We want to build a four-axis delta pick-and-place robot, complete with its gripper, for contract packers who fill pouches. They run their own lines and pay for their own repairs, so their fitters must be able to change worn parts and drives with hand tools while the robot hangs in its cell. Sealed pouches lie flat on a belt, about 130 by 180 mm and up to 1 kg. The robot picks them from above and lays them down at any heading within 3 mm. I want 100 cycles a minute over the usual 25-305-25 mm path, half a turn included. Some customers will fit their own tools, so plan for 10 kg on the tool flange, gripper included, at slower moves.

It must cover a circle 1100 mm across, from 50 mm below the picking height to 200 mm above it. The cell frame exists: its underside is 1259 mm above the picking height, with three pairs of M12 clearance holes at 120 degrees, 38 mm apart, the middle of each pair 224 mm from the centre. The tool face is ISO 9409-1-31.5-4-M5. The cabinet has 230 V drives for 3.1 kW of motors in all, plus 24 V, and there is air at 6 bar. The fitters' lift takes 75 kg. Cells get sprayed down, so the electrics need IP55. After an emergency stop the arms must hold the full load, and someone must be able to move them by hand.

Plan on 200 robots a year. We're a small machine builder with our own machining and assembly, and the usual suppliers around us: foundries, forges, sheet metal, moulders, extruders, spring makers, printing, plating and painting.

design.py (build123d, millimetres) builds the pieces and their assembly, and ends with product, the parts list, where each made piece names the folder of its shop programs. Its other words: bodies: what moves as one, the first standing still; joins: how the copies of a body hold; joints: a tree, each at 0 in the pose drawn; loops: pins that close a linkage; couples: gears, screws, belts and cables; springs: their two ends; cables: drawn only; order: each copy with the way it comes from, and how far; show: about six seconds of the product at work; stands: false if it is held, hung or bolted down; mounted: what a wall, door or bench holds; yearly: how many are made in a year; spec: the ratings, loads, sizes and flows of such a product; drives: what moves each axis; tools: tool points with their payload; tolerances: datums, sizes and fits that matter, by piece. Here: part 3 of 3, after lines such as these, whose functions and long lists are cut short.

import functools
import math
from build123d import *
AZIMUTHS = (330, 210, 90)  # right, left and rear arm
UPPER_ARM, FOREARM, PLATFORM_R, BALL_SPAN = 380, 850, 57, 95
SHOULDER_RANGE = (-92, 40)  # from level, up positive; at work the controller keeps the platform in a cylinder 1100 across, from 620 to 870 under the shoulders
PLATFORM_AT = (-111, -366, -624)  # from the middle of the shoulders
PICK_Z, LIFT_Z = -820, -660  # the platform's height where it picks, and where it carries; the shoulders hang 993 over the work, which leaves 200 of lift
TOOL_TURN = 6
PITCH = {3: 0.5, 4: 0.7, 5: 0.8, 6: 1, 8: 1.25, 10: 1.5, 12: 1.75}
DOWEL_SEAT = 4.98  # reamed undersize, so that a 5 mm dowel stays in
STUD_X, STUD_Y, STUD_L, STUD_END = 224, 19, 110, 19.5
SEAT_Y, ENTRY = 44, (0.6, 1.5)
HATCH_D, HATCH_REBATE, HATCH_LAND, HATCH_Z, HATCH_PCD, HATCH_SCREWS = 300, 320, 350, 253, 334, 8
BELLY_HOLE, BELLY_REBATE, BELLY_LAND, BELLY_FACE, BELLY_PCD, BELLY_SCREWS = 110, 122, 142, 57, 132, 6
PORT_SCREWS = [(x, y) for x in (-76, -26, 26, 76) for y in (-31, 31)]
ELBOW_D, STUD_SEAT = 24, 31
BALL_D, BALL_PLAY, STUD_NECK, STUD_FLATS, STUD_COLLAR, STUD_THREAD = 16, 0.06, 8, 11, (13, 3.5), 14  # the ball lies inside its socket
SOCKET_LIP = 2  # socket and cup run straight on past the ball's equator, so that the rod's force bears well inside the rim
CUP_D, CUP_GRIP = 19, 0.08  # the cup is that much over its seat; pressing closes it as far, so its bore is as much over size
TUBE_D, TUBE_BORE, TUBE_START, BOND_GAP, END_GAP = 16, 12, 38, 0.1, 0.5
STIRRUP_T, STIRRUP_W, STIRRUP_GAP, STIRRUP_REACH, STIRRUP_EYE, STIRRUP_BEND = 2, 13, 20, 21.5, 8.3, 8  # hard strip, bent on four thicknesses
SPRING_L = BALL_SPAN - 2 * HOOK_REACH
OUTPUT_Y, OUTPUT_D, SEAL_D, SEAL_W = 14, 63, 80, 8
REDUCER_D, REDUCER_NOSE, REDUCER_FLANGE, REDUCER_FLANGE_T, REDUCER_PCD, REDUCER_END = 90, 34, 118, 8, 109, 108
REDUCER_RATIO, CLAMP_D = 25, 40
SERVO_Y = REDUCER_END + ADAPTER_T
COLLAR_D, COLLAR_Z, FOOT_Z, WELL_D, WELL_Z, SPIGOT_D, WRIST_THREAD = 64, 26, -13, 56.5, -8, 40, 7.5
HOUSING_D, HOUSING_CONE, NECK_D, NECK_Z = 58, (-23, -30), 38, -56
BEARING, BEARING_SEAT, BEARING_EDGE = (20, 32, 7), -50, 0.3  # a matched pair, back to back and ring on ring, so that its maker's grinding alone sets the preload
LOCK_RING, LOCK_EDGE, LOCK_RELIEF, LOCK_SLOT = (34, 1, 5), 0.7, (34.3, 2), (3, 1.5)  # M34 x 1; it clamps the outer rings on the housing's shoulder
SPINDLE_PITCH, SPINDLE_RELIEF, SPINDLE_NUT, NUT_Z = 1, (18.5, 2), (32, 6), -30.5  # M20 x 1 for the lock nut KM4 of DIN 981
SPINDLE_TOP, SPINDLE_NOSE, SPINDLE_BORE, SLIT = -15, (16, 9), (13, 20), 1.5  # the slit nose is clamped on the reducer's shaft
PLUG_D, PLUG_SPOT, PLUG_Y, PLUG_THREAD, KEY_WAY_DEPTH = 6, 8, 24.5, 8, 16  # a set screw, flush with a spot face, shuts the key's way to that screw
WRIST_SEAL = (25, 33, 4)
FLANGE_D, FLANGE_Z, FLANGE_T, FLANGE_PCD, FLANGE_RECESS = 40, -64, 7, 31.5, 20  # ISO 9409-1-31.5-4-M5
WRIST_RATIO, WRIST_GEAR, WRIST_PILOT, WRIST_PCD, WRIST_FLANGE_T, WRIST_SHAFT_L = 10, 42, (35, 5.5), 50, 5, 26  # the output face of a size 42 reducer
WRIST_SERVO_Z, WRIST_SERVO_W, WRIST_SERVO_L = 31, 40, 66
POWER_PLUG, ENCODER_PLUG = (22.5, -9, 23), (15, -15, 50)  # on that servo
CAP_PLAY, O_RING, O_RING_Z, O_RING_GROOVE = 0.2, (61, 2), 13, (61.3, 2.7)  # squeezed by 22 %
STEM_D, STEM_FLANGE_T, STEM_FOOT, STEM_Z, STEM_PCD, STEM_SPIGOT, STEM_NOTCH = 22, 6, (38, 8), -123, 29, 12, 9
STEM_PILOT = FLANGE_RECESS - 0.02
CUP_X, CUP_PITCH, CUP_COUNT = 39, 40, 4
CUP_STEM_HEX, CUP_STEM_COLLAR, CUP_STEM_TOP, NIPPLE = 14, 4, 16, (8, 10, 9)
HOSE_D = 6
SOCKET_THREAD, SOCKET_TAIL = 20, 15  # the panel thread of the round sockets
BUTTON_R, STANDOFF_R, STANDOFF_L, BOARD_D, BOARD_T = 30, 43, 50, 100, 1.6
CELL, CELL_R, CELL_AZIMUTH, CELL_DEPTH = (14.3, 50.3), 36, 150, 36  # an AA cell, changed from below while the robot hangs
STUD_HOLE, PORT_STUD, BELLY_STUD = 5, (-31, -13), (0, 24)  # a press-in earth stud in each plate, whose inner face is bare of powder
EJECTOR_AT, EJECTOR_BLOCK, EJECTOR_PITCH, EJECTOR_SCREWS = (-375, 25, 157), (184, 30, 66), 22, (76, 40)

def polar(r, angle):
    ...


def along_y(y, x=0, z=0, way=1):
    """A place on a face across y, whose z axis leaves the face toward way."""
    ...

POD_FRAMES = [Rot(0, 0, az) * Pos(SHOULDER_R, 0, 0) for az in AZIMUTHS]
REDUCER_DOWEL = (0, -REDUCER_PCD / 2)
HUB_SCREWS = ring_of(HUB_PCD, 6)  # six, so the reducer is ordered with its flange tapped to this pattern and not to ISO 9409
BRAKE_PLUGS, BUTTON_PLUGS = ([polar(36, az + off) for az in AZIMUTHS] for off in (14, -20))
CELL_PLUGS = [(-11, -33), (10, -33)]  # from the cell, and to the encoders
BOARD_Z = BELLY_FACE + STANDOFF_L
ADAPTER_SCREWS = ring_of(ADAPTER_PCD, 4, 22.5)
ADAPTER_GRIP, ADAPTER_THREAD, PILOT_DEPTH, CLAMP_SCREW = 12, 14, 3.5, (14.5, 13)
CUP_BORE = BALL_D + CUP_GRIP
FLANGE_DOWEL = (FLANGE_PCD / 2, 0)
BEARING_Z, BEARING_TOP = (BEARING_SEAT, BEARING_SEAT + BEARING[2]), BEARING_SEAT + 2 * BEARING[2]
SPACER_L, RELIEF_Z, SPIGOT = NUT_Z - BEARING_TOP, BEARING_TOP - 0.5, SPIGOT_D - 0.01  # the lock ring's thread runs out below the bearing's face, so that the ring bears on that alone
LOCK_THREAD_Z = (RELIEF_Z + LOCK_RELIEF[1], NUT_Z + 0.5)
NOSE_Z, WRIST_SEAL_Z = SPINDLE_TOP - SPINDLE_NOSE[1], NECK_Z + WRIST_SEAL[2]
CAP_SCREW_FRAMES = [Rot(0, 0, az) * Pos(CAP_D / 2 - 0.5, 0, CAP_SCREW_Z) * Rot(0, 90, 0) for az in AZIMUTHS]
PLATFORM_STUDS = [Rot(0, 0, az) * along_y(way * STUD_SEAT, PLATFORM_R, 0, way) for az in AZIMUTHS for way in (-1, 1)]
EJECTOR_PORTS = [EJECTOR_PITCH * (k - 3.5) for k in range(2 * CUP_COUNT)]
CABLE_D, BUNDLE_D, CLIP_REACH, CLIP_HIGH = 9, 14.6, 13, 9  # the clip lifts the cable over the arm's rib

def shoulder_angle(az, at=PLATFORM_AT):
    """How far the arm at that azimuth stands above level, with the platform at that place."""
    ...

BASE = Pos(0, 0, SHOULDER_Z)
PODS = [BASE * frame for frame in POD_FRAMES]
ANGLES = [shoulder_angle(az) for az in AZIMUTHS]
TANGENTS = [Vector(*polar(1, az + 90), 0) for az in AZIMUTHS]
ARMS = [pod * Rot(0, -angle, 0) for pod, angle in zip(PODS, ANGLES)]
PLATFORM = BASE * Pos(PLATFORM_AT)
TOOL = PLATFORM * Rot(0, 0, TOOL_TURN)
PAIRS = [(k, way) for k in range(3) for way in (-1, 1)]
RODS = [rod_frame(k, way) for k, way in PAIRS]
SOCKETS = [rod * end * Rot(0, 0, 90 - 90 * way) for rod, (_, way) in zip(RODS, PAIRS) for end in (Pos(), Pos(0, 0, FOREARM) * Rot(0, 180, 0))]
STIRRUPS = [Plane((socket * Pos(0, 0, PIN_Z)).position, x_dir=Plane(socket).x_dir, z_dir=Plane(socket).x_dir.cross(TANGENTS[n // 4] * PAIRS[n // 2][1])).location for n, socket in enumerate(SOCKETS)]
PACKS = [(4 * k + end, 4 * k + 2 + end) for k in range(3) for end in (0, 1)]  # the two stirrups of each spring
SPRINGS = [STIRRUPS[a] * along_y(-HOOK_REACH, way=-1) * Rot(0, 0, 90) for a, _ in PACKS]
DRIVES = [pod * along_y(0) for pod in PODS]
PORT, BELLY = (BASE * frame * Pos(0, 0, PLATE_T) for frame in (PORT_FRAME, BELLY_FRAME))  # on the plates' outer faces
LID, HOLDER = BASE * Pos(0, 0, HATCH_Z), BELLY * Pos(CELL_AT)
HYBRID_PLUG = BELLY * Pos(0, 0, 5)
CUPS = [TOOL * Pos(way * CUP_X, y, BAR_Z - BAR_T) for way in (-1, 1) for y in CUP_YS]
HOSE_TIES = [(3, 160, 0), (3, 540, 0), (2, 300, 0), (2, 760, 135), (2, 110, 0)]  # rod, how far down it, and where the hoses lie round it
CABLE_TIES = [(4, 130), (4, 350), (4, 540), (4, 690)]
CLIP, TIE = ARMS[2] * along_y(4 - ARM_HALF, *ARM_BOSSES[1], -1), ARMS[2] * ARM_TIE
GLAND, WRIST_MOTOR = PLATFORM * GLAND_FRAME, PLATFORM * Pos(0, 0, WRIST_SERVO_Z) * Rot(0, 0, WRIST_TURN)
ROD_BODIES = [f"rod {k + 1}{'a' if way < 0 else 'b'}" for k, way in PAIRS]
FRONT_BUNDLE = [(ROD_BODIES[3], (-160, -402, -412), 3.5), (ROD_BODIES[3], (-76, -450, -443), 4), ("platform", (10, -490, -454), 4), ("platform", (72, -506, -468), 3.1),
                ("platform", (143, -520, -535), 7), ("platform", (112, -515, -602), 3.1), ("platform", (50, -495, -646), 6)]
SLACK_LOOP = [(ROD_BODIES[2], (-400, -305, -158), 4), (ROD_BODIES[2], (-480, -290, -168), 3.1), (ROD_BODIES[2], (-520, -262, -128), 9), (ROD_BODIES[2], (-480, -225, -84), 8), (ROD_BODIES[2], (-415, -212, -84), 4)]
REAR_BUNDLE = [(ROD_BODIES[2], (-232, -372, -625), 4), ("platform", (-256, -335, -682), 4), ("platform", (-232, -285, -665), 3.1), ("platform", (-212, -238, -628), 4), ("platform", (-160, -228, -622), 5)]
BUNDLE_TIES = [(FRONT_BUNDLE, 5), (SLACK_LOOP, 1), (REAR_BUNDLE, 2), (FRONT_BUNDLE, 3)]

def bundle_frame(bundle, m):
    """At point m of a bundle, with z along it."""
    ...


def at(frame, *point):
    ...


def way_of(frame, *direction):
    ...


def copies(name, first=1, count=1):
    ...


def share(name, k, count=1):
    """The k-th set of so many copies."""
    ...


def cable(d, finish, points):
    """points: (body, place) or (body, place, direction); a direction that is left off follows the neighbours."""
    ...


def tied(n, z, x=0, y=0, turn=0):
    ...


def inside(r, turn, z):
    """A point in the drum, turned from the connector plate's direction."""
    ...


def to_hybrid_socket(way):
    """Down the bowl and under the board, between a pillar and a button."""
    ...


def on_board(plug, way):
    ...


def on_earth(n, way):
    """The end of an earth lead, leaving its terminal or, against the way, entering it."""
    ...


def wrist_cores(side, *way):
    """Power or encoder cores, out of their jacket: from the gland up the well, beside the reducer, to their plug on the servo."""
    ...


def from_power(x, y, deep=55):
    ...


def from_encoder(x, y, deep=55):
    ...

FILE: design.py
def down_the_neck(k, x, *end):
    """From the drum through a neck, over the reducer, to a plug on the servo; the first neck lies right under the connectors."""
    way_in = [(x - 45, 62, 185), (x - 15, 82, 135), (x, 108, 80)] if k else [(x - 18, 100, 135), (x, 110, 80)]
    return [("base", at(PODS[k], *p)) for p in (*way_in, (x, 150, 58), *end[:-1])] + [("base", at(PODS[k], *end[-1]), way_of(PODS[k], 0, 1, 0))]


def strand(bundle, n):
    """Hose n of four, beside the middle line of its bundle."""
    x, y = (1 if n % 2 else -1), (1 if n > 1 else -1)
    return [(body, at(bundle_frame(bundle, m), x * spread, y * spread, 0), way_of(bundle_frame(bundle, m), 0, 0, 1)) for m, (body, _, spread) in enumerate(bundle)]


def hanging_loop(n):
    """Down from ejector n and up again behind the left elbow: the length that the arm takes up as it swings down."""
    side = EJECTOR_PORTS[n] / EJECTOR_PITCH
    points = [(-395 + 17 * side, 85 - 4 * side, 55), (-440 + 10 * side, 130 - 6 * side, -60), (-425 + 7 * side, -25, -88 + 2 * side), (-418 + 7 * side, -128, -50), (-430 + 6 * side, -150, 30)]
    return [("base", at(BASE, EJECTOR_AT[0] + EJECTOR_PORTS[n], EJECTOR_AT[1], EJECTOR_AT[2] - 8), [0, 0, -1])] + [("base" if m < 2 else ROD_BODIES[2], at(BASE, p)) for m, p in enumerate(points)]


def hose(n):
    """From ejector n, along a left rod, to a cup: the first four go round the back, the others round the front."""
    m = n % 4
    beside = ((TUBE_D + BUNDLE_D) / 2 + (3.05 if m % 2 else -3.05), 3.05 if m > 1 else -3.05)
    row = m % 2
    cup = CUPS[CUP_COUNT * row + (2 + m // 2 if n < 4 else m // 2)]
    end = [("tool", at(cup, 0, 0, CUP_STEM_TOP + 16), [0, 0, -1])]
    if n < 4:
        return hanging_loop(n) + [(ROD_BODIES[2], at(RODS[2], 4 + 6.5 * m, -42, 66 - 2 * m)), tied(2, HOSE_TIES[4][1], *beside), tied(2, 200, beside[0] + 4, beside[1] + 6), (ROD_BODIES[2], at(RODS[2], beside[0] + 5, beside[1] + 14, 280))] \
            + strand(SLACK_LOOP, m) + [tied(2, z, *beside, turn) for z, turn in ((315, 0), (540, 40), (650, 90), HOSE_TIES[3][1:])] + [p[:2] for p in strand(REAR_BUNDLE, m)] + [("tool", at(cup, 0, 16, 82))] + end
    return hanging_loop(n) + [(ROD_BODIES[2], at(RODS[2], 30 + 6.5 * m, -32, 82)), (ROD_BODIES[3], at(RODS[3], 24 + 6.5 * m, -42, 92))] + [tied(3, z, *beside) for z in (HOSE_TIES[0][1], 350, HOSE_TIES[1][1])] \
        + strand(FRONT_BUNDLE, m) + [("tool", at(cup, 62 - 22 * row, -18, 88 + 14 * (m // 2)))] + end


WRIST_CABLE_SIDE = -(TUBE_D + CABLE_D) / 2
# The wrist cable bows out behind the elbow, by the length that it needs when arm and rod stand in line
WRIST_CABLE = [("base", at(HYBRID_PLUG, 0, 0, 44), [0, 0, -1]), ("base", at(BASE, 9, 40, -62))] \
    + [("arm 3", at(BASE, p)) for p in ((34, 100, -135), (22, 112, -212), (-23, 116, -236), (-63, 104, -185), (-47, 92, -122), (-26, 98, -86), (-9, 140, -62))] \
    + [("arm 3", at(TIE, 0, -CABLE_D / 2, 0), way_of(TIE, 0, 0, 1)), ("arm 3", at(ARMS[2], 130, -14, -20)), ("arm 3", at(ARMS[2], 168, -28, -6))] \
    + [("arm 3", at(CLIP, 0, -CLIP_REACH, CLIP_HIGH), way_of(CLIP, 1, 0, 0)), ("arm 3", at(ARMS[2], 350, -60, 40)), (ROD_BODIES[4], at(RODS[4], -8, -28, 10))] \
    + [tied(n, z, 0, WRIST_CABLE_SIDE) for n, z in CABLE_TIES] \
    + [(ROD_BODIES[4], at(PLATFORM, 78, 170, 34))] + [("platform", at(PLATFORM, p)) for p in ((71, 146, -16), (72, 100, -26), (76, 62, -8))] + [("platform", at(GLAND, 0, 0, z), way_of(GLAND, 0, 0, -1)) for z in (25, -8)]
BOARD_TOP = BOARD_Z + BOARD_T + 7  # the top of the plugs

# Supply, from the cabinet through the connector plate. The cabinet holds the drives with their breakers; its stop button and safety relay take the torque off all four and drop the brakes.
#   230 V three-phase from drives 1 to 3, 5.5 A rated, 17 A peak: power socket, 4 x 1.5 mm2 with earth, to each arm servo
#   230 V three-phase from drive 4, 1.1 A rated, 3.3 A peak: power socket, hybrid socket in the belly, hybrid cable with earth, to the wrist servo
#   The power socket's 18 pins: twelve phases at one end, three for the brakes at the other, and three left free between them
#   Earth, 2.5 mm2: from the power socket's leading contact to a screw of its own in the base, and from two more screws to the studs of connector plate and belly plate; lid and pod covers seat on bare metal
#   24 V, 1.5 A: power socket to the brake board's 2 A fuses, with one switched line from the cabinet; the board feeds each brake (0.4 A) from that line or through its release button, and clamps its coil at 47 V, so that it closes at once
#   5 V, 0.2 A from each drive: four pins of the encoder socket to each arm encoder, and four through the hybrid socket and cable to the wrist encoder
#   3.6 V from the lithium cell, through fuse, resistor and diode on the board: to the four encoder cables behind their socket, for the turn counts; one lead is drawn
#   Vacuum: eight ejectors with valves and switches, fed and switched by the cell at the block's own inlet and socket
CABLES = [
    *[cable(9, "orange rubber", from_power(*((-18, -10, 45), (-9, 12, 55), (13, 10, 55))[k]) + down_the_neck(k, -7, (-7, SERVO_Y + 67, 48))) for k in range(3)],
    *[cable(6, "green rubber", from_encoder(*((-4, -3, 75), (-4, 3), (4, 3))[k]) + down_the_neck(k, -20, (-22, 215, 50), (-8, SERVO_Y + 144, 44.5))) for k in range(3)],
    *[cable(5, "grey rubber", [on_board(BRAKE_PLUGS[k], 1), ("base", at(BASE, *polar(70, AZIMUTHS[k] + 18), 148))] + down_the_neck(k, 7, (8, SERVO_Y + 108, 47))[-4:]) for k in range(3)],
    *[cable(2.5, "grey rubber", [("base", at(BASE, *polar(BUTTON_R, az), BELLY_FACE + 30), [0, 0, 1]), ("base", at(BASE, *polar(41, az - 3), BOARD_Z - 7)), ("base", at(BASE, *polar(58, az - 12), BOARD_Z + 3)),
                                 ("base", at(BASE, *polar(52, az - 18), BOARD_TOP + 12)), on_board(plug, -1)]) for az, plug in zip(AZIMUTHS, BUTTON_PLUGS)],
    cable(6, "grey rubber", from_power(9, -10) + [inside(65, -15, 175), on_board((0, 0), -1)]),
    cable(3, "#9cb428 rubber", from_power(22, -3) + [inside(140, 25, 150), inside(84, 48, 98), on_earth(0, -1)]),
    cable(3, "#9cb428 rubber", [on_earth(3, 1), *[("base", at(PORT, PORT_STUD[0], 15, z), way_of(PORT, 0, 0, -1)) for z in (-17, -58)], inside(125, 55, 160), inside(92, 100, 112), inside(78, 100, 86), on_earth(1, -1)]),
    cable(3, "#9cb428 rubber", [on_earth(4, 1), (*inside(52, 240, 70), [0, 0, 1]), inside(62, 243, 102), inside(92, 240, 128), inside(104, 222, 112), inside(78, 210, 84), on_earth(2, -1)]),
    cable(2.5, "red rubber", [("base", at(HOLDER, 0, 0, -CELL_DEPTH - 3), [0, 0, 1]), ("base", at(BASE, *polar(CELL_R + 10, CELL_AZIMUTH), BOARD_Z - 5), way_of(Rot(0, 0, CELL_AZIMUTH), 1, 0, 0))]
          + [("base", at(BASE, *polar(r, CELL_AZIMUTH + turn), BOARD_Z + z)) for r, turn, z in ((60, 3, 10), (45, 25, 34), (28, 85, 32))] + [on_board(CELL_PLUGS[0], -1)]),
    cable(3, "red rubber", [on_board(CELL_PLUGS[1], 1), inside(38, -60, 205), inside(120, -14, 226)] + [p[:2] for p in from_encoder(0, 7)[::-1]]),
    cable(6, "green rubber", from_encoder(4, -3, 88) + to_hybrid_socket(-1)),
    cable(6, "orange rubber", from_power(-4, -10) + to_hybrid_socket(1)),
    cable(CABLE_D, "black rubber", WRIST_CABLE),
    cable(3, "black rubber", wrist_cores(1.8, POWER_PLUG)),
    cable(3, "black rubber", wrist_cores(-1.8, (22, -17, 18), ENCODER_PLUG)),
    *[cable(HOSE_D, "clear", hose(n)) for n in range(2 * CUP_COUNT)],
]


# ================================================================ Product


def made(name, material, finish, **more):
    return {name: {"folder": name.lower().replace(" ", "_"), "material": material, "finish": finish, **more}}


def bought(name, what, **more):
    return {name: {"bought": what, **more}}


def thread(male, d, pitch, start, end):
    return {"male": male, "d": d, "pitch": pitch, "from": list(start), "to": list(end)}


def blind(size, spots, z0, z1):
    return [thread(False, size, PITCH[size], (*p, z0), (*p, z1)) for p in spots]


def put(names, way=None, travel=None, **more):
    return {"put": [names] if isinstance(names, str) else names, **({"from": list(way), "travel": travel} if way else {}), **more}


WHITE, CAST, BAR, SHEET = "#e4e6e8 paint", "aluminium A356", "aluminium 6061-T6", "aluminium 5052-H32"  # the castings are heat-treated to T6 before they are machined, which no step says
ARM_SERVO = "AC servo motor 1 kW, 230 V, 3000 rpm, 3.2 N m, 80 frame, with 24 V spring brake 3.2 N m and 17 bit absolute encoder"
ARM_REDUCER = f"planetary reducer size 90, two stages, {REDUCER_RATIO} to 1, 160 N m nominal, 288 N m in acceleration, flange output on taper roller bearings, tapped 6 x M8"
WRIST_SERVO = f"geared AC servo motor 100 W, 230 V, 3000 rpm, 0.32 N m, 40 frame, with 17 bit absolute encoder and built-on planetary reducer size {WRIST_GEAR}, {WRIST_RATIO} to 1, 9 N m, plain shaft"
WRIST_BEARING = "angular contact ball bearing 71804, 20 x 32 x 7, 25 degrees, P5, one of a pair matched back to back for light preload, greased"
POWER_CONNECTOR = "heavy-duty rectangular connector size 10B, bulkhead housing with keyed insert, 18 pins and leading earth, 500 V, 16 A, crimp contacts to 4 mm2, IP65"
BATTERY_HOLDER = "panel battery holder 1 x AA with leads, sealed screw cap, M20 panel thread, IP67"
SUCTION_CUP = "bellows suction cup 30 mm, polyurethane bellows with silicone lip, 24 N"
SCREWS = {"Lid screw": "M5x12", "Connector plate screw": "M5x10", "Belly plate screw": "M5x10", "Standoff screw": "M3x8", "Board screw": "M3x8", "Earth screw": "M5x10",
          "Ejector screw": "M5x12", "Clamp screw": "M5x16", "Reducer screw": "M5x16", "Adapter screw": "M5x20", "Servo screw": "M6x20", "Cover screw": "M4x20", "Hub screw": "M8x20",
          "Clip screw": "M6x12", "Wrist screw": "M3x16", "Spindle clamp screw": "M4x12", "Flange screw": "M5x12", "Carrier screw": "M5x12", "Bar screw": "M5x16"}
BLACK_SCREWS = ("Clamp screw", "Reducer screw", "Adapter screw", "Servo screw", "Hub screw", "Spindle clamp screw")

PIECES = {
    **made("Base", CAST, WHITE), **made("Pod cover", CAST, WHITE),

    **made("Upper arm", CAST, WHITE, threads=[thread(False, 8, PITCH[8], (UPPER_ARM, way * STUD_SEAT, 0), (UPPER_ARM, way * (STUD_SEAT - STUD_THREAD - 3), 0)) for way in (-1, 1)]),
    **made("Lid", SHEET, WHITE), **made("Belly plate", SHEET, WHITE), **made("Connector plate", SHEET, WHITE), **made("Ejector bracket", SHEET, "black paint"),
    **{k: v for name in ("Lid gasket", "Belly gasket", "Connector gasket") for k, v in made(name, "foam", "black rubber").items()},
    **made("Cover gasket", "foam", "#b4b6b8 rubber"), **made("Brake board", "FR4", "green"), **made("Motor adapter", BAR, "aluminium"),
    **made("Ball stud", "stainless steel 420", "stainless steel", threads=[thread(True, 8, PITCH[8], (0, 0, -2.4), (0, 0, -STUD_THREAD))]),
    **made("Socket", BAR, "aluminium"), **made("Bearing cup", "acetal (POM)", "black plastic"), **made("Stirrup bush", "acetal (POM)", "black plastic"),
    **made("Cross pin", "stainless steel 303", "stainless steel"), **made("Stirrup", "stainless spring steel 301", "stainless steel"), **made("Forearm spring", "stainless spring steel 301", "stainless steel"),
    **made("Platform", BAR, "#151517 anodised", threads=[thread(False, 8, PITCH[8], at(p, 0, 0, 0), at(p, 0, 0, -STUD_THREAD - 3)) for p in PLATFORM_STUDS]),
    **made("Wrist housing", BAR, "#151517 anodised", threads=[thread(False, *LOCK_RING[:2], (0, 0, LOCK_THREAD_Z[1]), (0, 0, LOCK_THREAD_Z[0]))]),
    **made("Bearing lock ring", "stainless steel 303", "stainless steel", threads=[thread(True, *LOCK_RING[:2], (0, 0, 0), (0, 0, LOCK_RING[2]))]),
    **made("Tool flange", "stainless steel 303", "stainless steel", threads=[thread(True, BEARING[0], SPINDLE_PITCH, (0, 0, NOSE_Z), (0, 0, NUT_Z))]),
    **made("Spindle clamp", "stainless steel 303", "stainless steel"), **made("Inner spacer", "stainless steel 303", "stainless steel"), **made("Wrist cover", "PA12", "black plastic"),
    **made("Tool stem", BAR, "aluminium"), **made("Cup carrier", BAR, "aluminium"), **made("Cup bar", BAR, "aluminium"), **made("Cup stem", "brass C360", "nickel"),

    **bought("Arm servo stator", ARM_SERVO, material="steel", finish="black paint", grams=2300), **bought("Arm servo rotor", ARM_SERVO, material="steel", finish="steel", grams=850),
    **bought("Arm servo brake", ARM_SERVO, material="steel", finish="black paint", grams=750), **bought("Arm servo encoder", ARM_SERVO, material="plastic", finish="#8c1c1c plastic", grams=120),
    **bought("Reducer housing", ARM_REDUCER, material="steel", finish="#2a3c9a paint", grams=2400, threads=blind(5, ADAPTER_SCREWS, REDUCER_END, REDUCER_END - 11)),
    **bought("Reducer output", ARM_REDUCER, material="steel", finish="steel", grams=1250, threads=blind(8, HUB_SCREWS, OUTPUT_Y, OUTPUT_Y + 14)),
    **bought("Reducer input", ARM_REDUCER, material="steel", finish="steel", grams=280,
             threads=[thread(False, 5, PITCH[5], (CLAMP_SCREW[0], -0.75, REDUCER_END + CLAMP_SCREW[1]), (CLAMP_SCREW[0], -12, REDUCER_END + CLAMP_SCREW[1]))]),
    **bought("Shaft seal", "rotary shaft seal 63 x 80 x 8, type A, nbr", material="rubber", finish="black rubber", grams=34),
    **bought("Wrist servo stator", WRIST_SERVO, material="steel", finish="black paint", grams=310), **bought("Wrist servo rotor", WRIST_SERVO, material="steel", finish="steel", grams=85),
    **bought("Wrist servo encoder", WRIST_SERVO, material="plastic", finish="#8c1c1c plastic", grams=35),
    **bought("Wrist reducer housing", WRIST_SERVO, material="steel", finish="steel", grams=270), **bought("Wrist reducer output", WRIST_SERVO, material="steel", finish="steel", grams=110),
    **bought("Wrist reducer input", WRIST_SERVO, material="steel", finish="steel", grams=2),
    **bought("Wrist bearing outer ring", WRIST_BEARING, material="bearing steel", finish="steel", grams=11), **bought("Wrist bearing inner ring", WRIST_BEARING, material="bearing steel", finish="steel", grams=7),
    **bought("Spindle nut", "slotted bearing lock nut KM4, M20x1, 32 x 6, DIN 981", material="steel", finish="steel", grams=19, threads=[thread(False, BEARING[0], SPINDLE_PITCH, (0, 0, 0), (0, 0, SPINDLE_NUT[1]))]),
    **bought("Wrist seal", "rotary shaft seal 25 x 33 x 4, single lip, nbr", material="rubber", finish="black rubber", grams=2.5), **bought("Wrist cover seal", f"ORING {O_RING[0]}x{O_RING[1]}"),
    **bought("Access plug", f"ISO4026 M{PLUG_D}x6", finish="stainless steel"),
    **bought("Carbon tube", f"carbon fibre tube {TUBE_D} x {TUBE_BORE} x {FOREARM - 2 * TUBE_START}, roll-wrapped", material="carbon fibre", finish="#17181c plastic", grams=106),
    **bought("Reducer dowel", "ISO2338 5x12"), **bought("Hub dowel", "ISO2338 6x12"), **bought("Flange dowel", "ISO2338 5x12"),
    **{name: {"bought": f"ISO4762 {size}", "finish": "blackened steel" if name in BLACK_SCREWS else "stainless steel"} for name, size in SCREWS.items()},
    **bought("Wrist cover screw", "ISO7380 M3x8", finish="stainless steel"), **bought("Sealing washer", "NYLON M3"),
    **bought("Bracket screw", "ISO4762 M6x12", finish="stainless steel", hosted=True),  # into the cell's frame
    **bought("Mounting stud", f"ROD M12x{STUD_L}", finish="blackened steel", hosted=True),  # they come down through the cell's frame and are tightened by nuts on top of it; frame and upper nuts are left out
    **bought("Mounting washer", "ISO7089 M12", finish="blackened steel"), **bought("Mounting nut", "ISO7040 M12", finish="blackened steel"),
    **bought("Earth terminal", "crimp ring terminal M5, blue, 1.5-2.5 mm2", material="copper, tinned", finish="tin", grams=0.85),
    **bought("Earth washer", "serrated lock washer M5, DIN 6798 A, 5.3 x 10 x 0.6", material="spring steel", finish="zinc steel", grams=0.25),
    **bought("Earth stud", "STUD M5x12"), **bought("Earth nut", "ISO4032 M5"),
    **bought("Battery holder", BATTERY_HOLDER, material="plastic", finish="black plastic", grams=12, threads=[thread(True, 20, 1.5, (0, 0, 0), (0, 0, -12)), thread(True, 18, 1, (0, 0, 9), (0, 0, 3))]),
    **bought("Battery cap", BATTERY_HOLDER, material="plastic", finish="black plastic", grams=4, threads=[thread(False, 18, 1, (0, 0, 3), (0, 0, 10))]),
    **bought("Encoder battery", "lithium primary cell ER14505, AA, 3.6 V, 2.4 Ah", material="steel", finish="#6a3c9a plastic", grams=18),
    **bought("Power socket", POWER_CONNECTOR, material="aluminium", finish="#8a8d8f paint", grams=115), **bought("Power socket insert", POWER_CONNECTOR, material="plastic", finish="#b8b4a4 plastic", grams=70),
    **bought("Power socket stud", "STUD M4x12"), **bought("Power socket nut", "ISO4032 M4", finish="stainless steel"),
    **bought("Encoder socket", "M23 encoder socket, shielded and keyed, 17 pins, 125 V, 7 A, M20 panel thread, IP67", material="brass", finish="nickel", grams=58, threads=[thread(True, SOCKET_THREAD, 1.5, (0, 0, 0), (0, 0, -SOCKET_TAIL))]),
    **bought("Hybrid socket", "M17 hybrid servo socket, shielded and keyed, 10 pins with leading earth, 250 V, 5 A, M20 panel thread, IP67", material="brass", finish="nickel", grams=42,
             threads=[thread(True, SOCKET_THREAD, 1.5, (0, 0, 0), (0, 0, -SOCKET_TAIL)), thread(True, 17, 1, (0, 0, 14), (0, 0, 4))]),
    **{name: {"bought": "thin panel nut M20x1.5, hexagon 24, brass", "material": "brass", "finish": "nickel", "grams": 4.4, "threads": [thread(False, 20, 1.5, (0, 0, 0), (0, 0, 3))]}
       for name in ("Encoder socket nut", "Hybrid socket nut", "Battery holder nut")},
    **bought("Hybrid plug", "M17 hybrid servo plug with cord grip for 9 mm cable, 10 pins, IP67", material="zinc", finish="nickel", grams=50, threads=[thread(False, 17, 1, (0, 0, 0), (0, 0, 9))]),
    **bought("Brake release button", "panel push button 16 mm, momentary, flush, 3 A, IP65", material="stainless steel 304", finish="stainless steel", grams=16, threads=[thread(True, 16, 1, (0, 0, 0), (0, 0, -15))]),
    **bought("Button nut", "thin panel nut M16x1, hexagon 18, brass", material="brass", finish="nickel", grams=2.4, threads=[thread(False, 16, 1, (0, 0, 0), (0, 0, 3))]),
    **bought("Cable gland", "black polyamide gland M16 x 1.5 for 9 mm cable, IP68", material="PA6", finish="black plastic", grams=7, threads=[thread(True, 16, 1.5, (0, 0, 0), (0, 0, -8))]),
    **bought("Standoff", f"brass pillar M3 x {STANDOFF_L}, hexagon 5.5, tapped through", material="brass", finish="nickel", grams=9, threads=blind(3, [(0, 0)], 0, STANDOFF_L)),
    **bought("Vacuum ejectors", "vacuum ejector manifold, 8 stations with 24 V valves and vacuum switches, 6 bar", material="aluminium", finish="black plastic", grams=850,
             threads=[thread(False, 5, PITCH[5], (way * EJECTOR_SCREWS[0], EJECTOR_BLOCK[1] / 2, EJECTOR_SCREWS[1]), (way * EJECTOR_SCREWS[0], EJECTOR_BLOCK[1] / 2 - 12, EJECTOR_SCREWS[1])) for way in (-1, 1)]),
    **bought("Cable clip", "nylon P-clip 9 mm, 12 wide, M6, black", material="PA6", finish="black plastic", grams=1.5),
    **{name: {"bought": "cable tie 4.8 x 160, nylon", "material": "PA6", "finish": "black plastic", "grams": 0.8} for name in ("Hose tie", "Cable tie", "Bundle tie")},
    **bought("Arm tie", "cable tie 4.8 x 200, nylon", material="PA6", finish="black plastic", grams=1.3),
    **bought("Stem nut", "thin panel nut M10x1, hexagon 14, 3 thick, brass", material="brass", finish="nickel", grams=2.3, threads=[thread(False, 10, 1, (0, 0, 0), (0, 0, 3))]),
    **bought("Push-in fitting", "miniature push-in pneumatic fitting M5, 6 mm tube, straight", material="brass", finish="nickel", grams=5, threads=[thread(True, 5, PITCH[5], (0, 0, 0), (0, 0, -4))]),
    **bought("Suction cup bellows", SUCTION_CUP, material="rubber", finish="#b4d232 rubber", grams=6), **bought("Suction cup lip", SUCTION_CUP, material="silicone", finish="clear", grams=1),
}

# Ball studs, spindle nut, bearing lock ring, stem nuts and the screws of drives, arms, wrist and gripper go in with thread locker; the access plug and the wrist housing's face take a sealant. No join says so
BODIES, JOINS, JOINTS, LOOPS, COUPLES, SPRING_ENDS, ORDER = {"base": ["Base-1"]}, [], [], [], [], [], [put("Base-1")]

for k, (pod, drive, arm) in enumerate(zip(PODS, DRIVES, ARMS)):
    n, back, front = k + 1, way_of(pod, 0, 1, 0), way_of(pod, 0, -1, 0)
    BODIES[f"arm {n}"] = [f"Upper arm-{n}", f"Reducer output-{n}", f"Hub dowel-{n}", *share("Hub screw", k, 6), *share("Ball stud", k, 2)]
    BODIES[f"rotor {n}"] = [f"Arm servo rotor-{n}", f"Reducer input-{n}", f"Clamp screw-{n}"]
    JOINS += [[f"Shaft seal-{n}", "Base-1", "press"], [f"Reducer dowel-{n}", "Base-1", "press"], [f"Hub dowel-{n}", f"Upper arm-{n}", "press"], [f"Reducer input-{n}", f"Arm servo rotor-{n}", "clamp"]]
    JOINTS += [{"name": f"shoulder {n}", "type": "hinge", "on": "base", "moves": f"arm {n}", "at": at(pod, 0, 0, 0), "axis": front, "range": [round(a - ANGLES[k], 1) for a in SHOULDER_RANGE]},
               {"name": f"rotor {n}", "type": "hinge", "on": "base", "moves": f"rotor {n}", "at": at(pod, 0, SERVO_Y, 0), "axis": front}]
    COUPLES += [{"follows": f"rotor {n}", "drive": f"shoulder {n}", "ratio": REDUCER_RATIO, "between": [f"Reducer input-{n}", f"Reducer output-{n}"], "unit": True}]
    ORDER += [put(f"Shaft seal-{n}", back, 160), put(f"Reducer dowel-{n}", back, 140),
              {"group": f"drive {n}", "steps": [put([f"Reducer {part}-{n}" for part in ("housing", "output", "input")]), put(f"Motor adapter-{n}", back, 30), put(share("Adapter screw", k, 4), back, 40),
                                                put([f"Arm servo {part}-{n}" for part in ("stator", "rotor", "brake", "encoder")], back, 45), put(share("Servo screw", k, 4), back, 180),
                                                put(f"Clamp screw-{n}", way_of(drive, 0, 1, 0), 60)]},
              put(f"@drive {n}", back, 170), put(share("Reducer screw", k, 8), back, 280)]

BODIES["arm 3"] += ["Cable clip-1", "Clip screw-1", "Arm tie-1"]
BODIES["platform"] = ["Platform-1", "Wrist housing-1", *copies("Wrist bearing outer ring", 1, 2), "Bearing lock ring-1", "Wrist seal-1", "Access plug-1", "Wrist reducer housing-1", *copies("Wrist screw", 1, 4), "Wrist servo stator-1",
                      "Wrist servo encoder-1", "Wrist cover seal-1", "Wrist cover-1", *copies("Sealing washer", 4, 3), *copies("Wrist cover screw", 1, 3), "Cable gland-1", *copies("Ball stud", 7, 6)]
BODIES["wrist rotor"] = ["Wrist servo rotor-1", "Wrist reducer input-1"]
BODIES["tool"] = ["Tool flange-1", *copies("Wrist bearing inner ring", 1, 2), "Inner spacer-1", "Spindle nut-1", "Spindle clamp-1", "Spindle clamp screw-1", "Wrist reducer output-1",
                  "Tool stem-1", "Flange dowel-1", "Cup carrier-1", *copies("Cup bar", 1, 2), *[c for name in ("Flange screw", "Carrier screw", "Bar screw") for c in copies(name, 1, 4)],
                  *[c for name in ("Cup stem", "Stem nut", "Push-in fitting", "Suction cup bellows", "Suction cup lip") for c in copies(name, 1, 8)]]
JOINS += [["Earth stud-1", "Connector plate-1", "press"], ["Earth stud-2", "Belly plate-1", "press"], ["Flange dowel-1", "Tool stem-1", "press"], ["Wrist seal-1", "Wrist housing-1", "press"],
          ["Spindle clamp-1", "Tool flange-1", "clamp"], ["Tool flange-1", "Wrist reducer output-1", "clamp"],
          *[[stud, "Connector plate-1", "press"] for stud in copies("Power socket stud", 1, 4)],
          *[[f"Suction cup bellows-{n}", f"Cup stem-{n}", "snap"] for n in range(1, 9)]]

UPWARD, DOWNWARD, PORT_OUT, PORT_IN = (0, 0, 1), (0, 0, -1), way_of(PORT, 0, 0, 1), way_of(PORT, 0, 0, -1)
ORDER += [
    *[put(copies(f"Earth {part}", 1, 3), UPWARD, 200) for part in ("washer", "terminal", "screw")],
    {"group": "connectors", "steps": [put("Connector plate-1"), put("Earth stud-1", PORT_OUT, 15), put(copies("Power socket stud", 1, 4), PORT_IN, 15),
                                      put(["Power socket-1", "Power socket insert-1"], PORT_OUT, 25), put(copies("Power socket nut", 1, 4), PORT_OUT, 35), put("Encoder socket-1", PORT_OUT, 25),
                                      *[put(name, PORT_IN, 25) for name in ("Encoder socket nut-1", "Earth washer-4", "Earth terminal-4", "Earth nut-1")]]},
    put("Connector gasket-1", PORT_OUT, 10), put("@connectors", PORT_OUT, 30), put(copies("Connector plate screw", 1, len(PORT_SCREWS)), PORT_OUT, 20),
    {"group": "brake unit", "steps": [put("Belly plate-1"), put("Earth stud-2", DOWNWARD, 15), put([*copies("Brake release button", 1, 3), "Hybrid socket-1", "Battery holder-1"], DOWNWARD, 45),
                                      put([*copies("Button nut", 1, 3), "Hybrid socket nut-1", "Battery holder nut-1"], UPWARD, 45), *[put(name, UPWARD, 45) for name in ("Earth washer-5", "Earth terminal-5", "Earth nut-2")],
                                      put(copies("Standoff", 1, 3), UPWARD, 40), put(copies("Sealing washer", 1, 3), DOWNWARD, 20), put(copies("Standoff screw", 1, 3), DOWNWARD, 25),
                                      put("Brake board-1", UPWARD, 10), put(copies("Board screw", 1, 3), UPWARD, 15)]},
    put("Belly gasket-1", DOWNWARD, 10), put("@brake unit", DOWNWARD, 70), put(copies("Belly plate screw", 1, BELLY_SCREWS), DOWNWARD, 20), put("Hybrid plug-1", DOWNWARD, 15),
    put("Encoder battery-1", DOWNWARD, 50), put("Battery cap-1", DOWNWARD, 15),
    *[step for k, pod in enumerate(PODS) for step in (put(f"Cover gasket-{k + 1}", way_of(pod, 0, 1, 0), 140), put(f"Pod cover-{k + 1}", way_of(pod, 0, 1, 0), 140), put(share("Cover screw", k, 6), way_of(pod, 0, 1, 0), 160))],
    put("Lid gasket-1", UPWARD, 20), put("Lid-1", UPWARD, 20), put(copies("Lid screw", 1, HATCH_SCREWS), UPWARD, 20),
    *[put(share(f"Mounting {part}", k, 2), way_of(pod, 1, 0, 0), 45) for k, pod in enumerate(PODS) for part in ("washer", "nut")], put(copies("Mounting stud", 1, 6), UPWARD, 85),
    {"group": "ejectors", "steps": [put("Ejector bracket-1"), put("Vacuum ejectors-1", (0, -1, 0), 30), put(copies("Ejector screw", 1, 2), (0, 1, 0), 20)]},
    put("@ejectors", DOWNWARD, 30), put(copies("Bracket screw", 1, 2), DOWNWARD, 20),
    {"group": "wrist", "steps": [
        put("Wrist housing-1"), *[put([f"Wrist bearing {ring} ring-{n}" for ring in ("outer", "inner")], UPWARD, 45) for n in (1, 2)], put("Bearing lock ring-1", UPWARD, 35),
        put("Wrist seal-1", DOWNWARD, 10), put("Tool flange-1", DOWNWARD, 45), put("Inner spacer-1", UPWARD, 35), put("Spindle nut-1", UPWARD, 25),
        {"group": "clamp ring", "steps": [put("Spindle clamp-1"), put("Spindle clamp screw-1", (0, 1, 0), 25)]}, put("@clamp ring", UPWARD, 20), put("Platform-1", UPWARD, 10),
        put([f"Wrist reducer {part}-1" for part in ("housing", "output", "input")] + [f"Wrist servo {part}-1" for part in ("stator", "rotor", "encoder")], UPWARD, 65),
        put(copies("Wrist screw", 1, 4), UPWARD, 120), put("Access plug-1", (0, 1, 0), 15),  # the clamp ring is tightened before the plug goes in
        put("Cable gland-1", way_of(GLAND, 0, 0, 1), 30), put("Wrist cover seal-1", UPWARD, 90), put("Wrist cover-1", UPWARD, 95),
        *[put(f"Sealing washer-{n + 4}", way_of(p, 0, 0, 1), 10) for n, p in enumerate(CAP_SCREW_FRAMES)],
        *[put(f"Wrist cover screw-{n + 1}", way_of(p, 0, 0, 1), 10) for n, p in enumerate(CAP_SCREW_FRAMES)], *[put(f"Ball stud-{n + 7}", way_of(p, 0, 0, 1), 16) for n, p in enumerate(PLATFORM_STUDS)]]},
]

# Each rod is bonded in a jig: two balls 850 apart take the cups and set its length, and the mouths lie on one flat, which clocks the sockets
ROD_STEPS, SPRING_STEPS, SPREAD = [], [], {}
for n, (rod, body, (k, way)) in enumerate(zip(RODS, ROD_BODIES, PAIRS)):
    BODIES[body] = [f"Carbon tube-{n + 1}", *share("Socket", n, 2), *share("Bearing cup", n, 2), *share("Cross pin", n, 2), *share("Stirrup bush", n, 4)]
    across, steps = list(TANGENTS[k] * way), [put(f"Carbon tube-{n + 1}")]
    # The cups are open halves that swing 40 degrees to each side; the spring packs keep them on their balls, and they let go in a crash.
    JOINTS += [{"name": f"elbow {body[4:]}", "type": "ball", "on": f"arm {k + 1}", "moves": body, "at": at(rod, 0, 0, 0), "axis": across}]
    if n:
        LOOPS += [{"between": [body, "platform"], "type": "ball", "at": at(rod, 0, 0, FOREARM)}]
    else:
        JOINTS += [{"name": "platform", "type": "ball", "on": body, "moves": "platform", "at": at(rod, 0, 0, FOREARM), "axis": across}]
    for m in (2 * n, 2 * n + 1):
        s, left, right = SOCKETS[m], *share("Stirrup bush", m, 2)
        JOINS += [[f"Socket-{m + 1}", f"Carbon tube-{n + 1}", "glue"], [f"Bearing cup-{m + 1}", f"Socket-{m + 1}", "press"], *[[c, f"Cross pin-{m + 1}", "press"] for c in (f"Socket-{m + 1}", left, right)]]
        steps += [put(f"Socket-{m + 1}", way_of(s, 0, 0, -1), 35), put(f"Bearing cup-{m + 1}", way_of(s, 0, -1, 0), 15), put(f"Stirrup-{m + 1}", way_of(STIRRUPS[m], 0, -1, 0), 25),
                  put(f"Cross pin-{m + 1}", way_of(s, 1, 0, 0), 35), put(left, way_of(s, -1, 0, 0), 10), put(right, way_of(s, 1, 0, 0), 10)]
    crown = way_of(SOCKETS[2 * n], 0, 1, 0)
    ROD_STEPS += [[{"group": body, "steps": steps}, put(f"@{body}", crown, 15)]]
    SPREAD.update({copy: [round(BALL_D * v, 3) for v in crown] for copy in BODIES[body] + share("Stirrup", n, 2)})  # the rod tilts on its upper ball

for n, (a, b) in enumerate(PACKS):
    body, pin = f"spring pack {n + 1}", way_of(STIRRUPS[a], 1, 0, 0)
    BODIES[body] = [f"Stirrup-{a + 1}", f"Stirrup-{b + 1}", f"Forearm spring-{n + 1}"]
    JOINTS += [{"name": body, "type": "hinge", "on": ROD_BODIES[a // 2], "moves": body, "at": at(STIRRUPS[a], 0, 0, 0), "axis": pin}]
    LOOPS += [{"between": [body, ROD_BODIES[b // 2]], "at": at(STIRRUPS[b], way * (STIRRUP_GAP + STIRRUP_T) / 2, 0, 0), "axis": pin} for way in (-1, 1)]  # one for each eye
    SPRING_ENDS += [{"copy": f"Forearm spring-{n + 1}", "from": [body, at(SPRINGS[n], 0, 0, 0)], "to": [body, at(SPRINGS[n], 0, 0, SPRING_L)]}]
    outward = 1 if Vector(pin).dot(Vector(way_of(PODS[n // 2], 1, 0, 0))) > 0 else -1
    SPRING_STEPS += [put(f"Forearm spring-{n + 1}", [outward * v for v in pin], 90)]  # stretched and hooked in with a spring puller

# Each pair of rods is laid on its arm's balls on the bench and gets its upper spring there, so that it hangs from the arm by itself.
# The pairs' lower ends spread with a few newtons, and close on the platform's balls; the lower springs come last.
for k, pod in enumerate(PODS):
    n, back, front = k + 1, way_of(pod, 0, 1, 0), way_of(pod, 0, -1, 0)
    ORDER += [{"group": f"upper arm {n}", "steps": [put(f"Upper arm-{n}"), put(f"Hub dowel-{n}", back, 20), put(f"Ball stud-{2 * n - 1}", front, 20), put(f"Ball stud-{2 * n}", back, 20), *ROD_STEPS[2 * k], *ROD_STEPS[2 * k + 1], SPRING_STEPS[2 * k]]},
              put(f"@upper arm {n}", front, 15), put(share("Hub screw", k, 6), front, 50)]
ORDER += [put("@wrist", DOWNWARD, 120, aside=SPREAD), *SPRING_STEPS[1::2], *[put(name, way_of(CLIP, 0, 0, 1), 20) for name in ("Cable clip-1", "Clip screw-1")], put("Arm tie-1", in_place="tied")]
JOINS += [["Arm tie-1", "Upper arm-3", "tie"]]

for name, ties in (("Hose tie", HOSE_TIES), ("Cable tie", CABLE_TIES)):
    for n, (rod, *_) in enumerate(ties):
        BODIES[ROD_BODIES[rod]] += [f"{name}-{n + 1}"]
        JOINS += [[f"{name}-{n + 1}", f"Carbon tube-{rod + 1}", "tie"]]
    ORDER += [put(copies(name, 1, len(ties)), in_place="tied")]
for n, (bundle, m) in enumerate(BUNDLE_TIES):
    BODIES[bundle[m][0]] += [f"Bundle tie-{n + 1}"]
ORDER += [put(copies("Bundle tie", 1, len(BUNDLE_TIES)), in_place="tied")]

# The flange turns a full turn each way; with this gripper's hoses fitted the controller keeps it to half a turn.
JOINTS += [{"name": "tool turn", "type": "hinge", "on": "platform", "moves": "tool", "at": at(PLATFORM, 0, 0, BEARING_Z[1]), "axis": [0, 0, 1], "range": [-360 - TOOL_TURN, 360 - TOOL_TURN]},
           {"name": "wrist rotor", "type": "hinge", "on": "platform", "moves": "wrist rotor", "at": at(PLATFORM, 0, 0, WRIST_SERVO_Z), "axis": [0, 0, 1]}]
COUPLES += [{"follows": "wrist rotor", "drive": "tool turn", "ratio": WRIST_RATIO, "between": ["Wrist reducer input-1", "Wrist reducer output-1"], "unit": True}]
ORDER += [
    {"group": "stem", "steps": [put("Tool stem-1"), put("Flange dowel-1", UPWARD, 15)]}, put("@stem", DOWNWARD, 15), put(copies("Flange screw", 1, 4), DOWNWARD, 75),
    {"group": "cups", "steps": [put("Cup carrier-1"), put(copies("Cup bar", 1, 2), DOWNWARD, 10), put(copies("Bar screw", 1, 4), UPWARD, 20), put(copies("Cup stem", 1, 8), DOWNWARD, 20),
                                put(copies("Stem nut", 1, 8), UPWARD, 12), put(copies("Push-in fitting", 1, 8), UPWARD, 10),
                                *[put([f"Suction cup bellows-{n}", f"Suction cup lip-{n}"], DOWNWARD, 15) for n in range(1, 9)]]},
    put("@cups", DOWNWARD, 40), put(copies("Carrier screw", 1, 4), DOWNWARD, 55),
]


def go(x, y, z, turn, seconds):
    return {"move": {**{f"shoulder {k + 1}": round(shoulder_angle(az, (x, y, z)) - ANGLES[k], 1) for k, az in enumerate(AZIMUTHS)}, "tool turn": turn}, "seconds": seconds}


def visit(x, y, turn):
    """Over to that place, down to the work and up again."""
    return [go(x, y, LIFT_Z, turn, 1), go(x, y, PICK_Z, turn, 0.5), go(x, y, LIFT_Z, turn, 0.5)]


# Pilot and dowel of the ISO 9409 face go in together. The matched bearings are clamped, on seats of h5 and H6, since a press fit would add to their preload
TOLERANCES = {
    "Tool flange": {"general": "ISO 2768-mK", "datums": [[-FLANGE_PCD / 2, 0, FLANGE_Z], [FLANGE_RECESS / 2, 0, FLANGE_Z + 1.5]],
                    "features": [{"at": [0, 0, FLANGE_Z + 1.5], "d": FLANGE_RECESS, "size": "H7", "position": 0.02}, {"at": [*FLANGE_DOWEL, FLANGE_Z + FLANGE_T / 2], "size": "H7", "position": 0.02},
                                 {"at": [0, 0, BEARING_Z[1]], "d": BEARING[0], "size": "h5", "ra": 0.4}, {"at": [0, 0, NOSE_Z - 3], "d": SPINDLE_BORE[0], "size": "H7"}]},
    "Tool stem": {"general": "ISO 2768-mK", "datums": [[-FLANGE_PCD / 2, 0, FLANGE_Z], [STEM_PILOT / 2, 0, FLANGE_Z + 1]],
                  "features": [{"at": [0, 0, FLANGE_Z + 1], "d": STEM_PILOT, "size": "h7", "position": 0.02}, {"at": [*FLANGE_DOWEL, FLANGE_Z - STEM_FLANGE_T / 2], "size": "H7", "position": 0.02}]},
    "Wrist housing": {"general": "ISO 2768-mK", "datums": [[HOUSING_D / 2 - 1, 0, FOOT_Z], [BEARING[1] / 2, 0, BEARING_Z[1]]],
                      "features": [{"at": [0, 0, BEARING_Z[1]], "d": BEARING[1], "size": "H6"}, {"at": [0, 0, WELL_Z - 3], "d": WRIST_PILOT[0], "size": "H7", "position": 0.03},
                                   {"at": [0, 0, WELL_Z - 3], "d": SPIGOT, "size": "h7"}, {"at": [0, 0, WRIST_SEAL_Z - 1.5], "d": WRIST_SEAL[1], "size": "H8"}]},
    "Base": {"general": "ISO 2768-mK",  # the jig for each reducer's screws and dowel is located in the bore for its pilot
             "features": [feature for pod in POD_FRAMES for feature in ({"at": at(pod * along_y(SEAT_Y), 0, 0, -5), "d": REDUCER_D, "size": "H7", "position": 0.04},
                                                                        {"at": at(pod * along_y(SEAT_Y), *REDUCER_DOWEL, -3), "d": DOWEL_SEAT, "position": 0.04})]},
    "Socket": {"general": "ISO 2768-mK", "features": [{"at": [0, -SOCKET_LIP / 2, 0], "d": CUP_D, "size": "H7"}]},
    "Bearing cup": {"general": "ISO 2768-mK", "features": [{"at": [0, 0, -SOCKET_LIP / 2], "d": CUP_D + CUP_GRIP, "size": "h8"}, {"at": [0, 0, -SOCKET_LIP / 2], "d": CUP_BORE, "size": "H8"}]},
}

product = {
    "name": "Four-axis delta pick-and-place robot",
    "yearly": 200,
    "pieces": PIECES,
    "bodies": BODIES,
    "joins": JOINS,
    "joints": JOINTS,
    "loops": LOOPS,
    "couples": COUPLES,
    "springs": SPRING_ENDS,
    "cables": CABLES,
    "order": ORDER,
    "tolerances": TOLERANCES,
    "drives": [*[{"joint": f"shoulder {n}", "by": [f"Arm servo stator-{n}", f"Arm servo rotor-{n}"], "rated": 75, "peak": 220, "speed": 720, "brake": True} for n in (1, 2, 3)],
               {"joint": "tool turn", "by": ["Wrist servo stator-1", "Wrist servo rotor-1"], "rated": 3, "peak": 9, "speed": 1800, "brake": False}],
    "tools": [{"on": "Tool flange-1", "at": at(TOOL, 0, 0, FLANGE_Z), "payload_kg": 10}],
    "show": [go(*PLATFORM_AT[:2], PICK_Z, 0, 0.6), go(*PLATFORM_AT[:2], LIFT_Z, 0, 0.5), *visit(330, 150, 180), *visit(-300, 260, -180), go(*PLATFORM_AT, 0, 1)],
    "stands": False,
    "mounted": ["Base-1", *copies("Mounting stud", 1, 6), "Ejector bracket-1", *copies("Bracket screw", 1, 2)],
    "spec": {"grams": 64000, "volts": 230, "watts": 3100, "ip": 55},
}
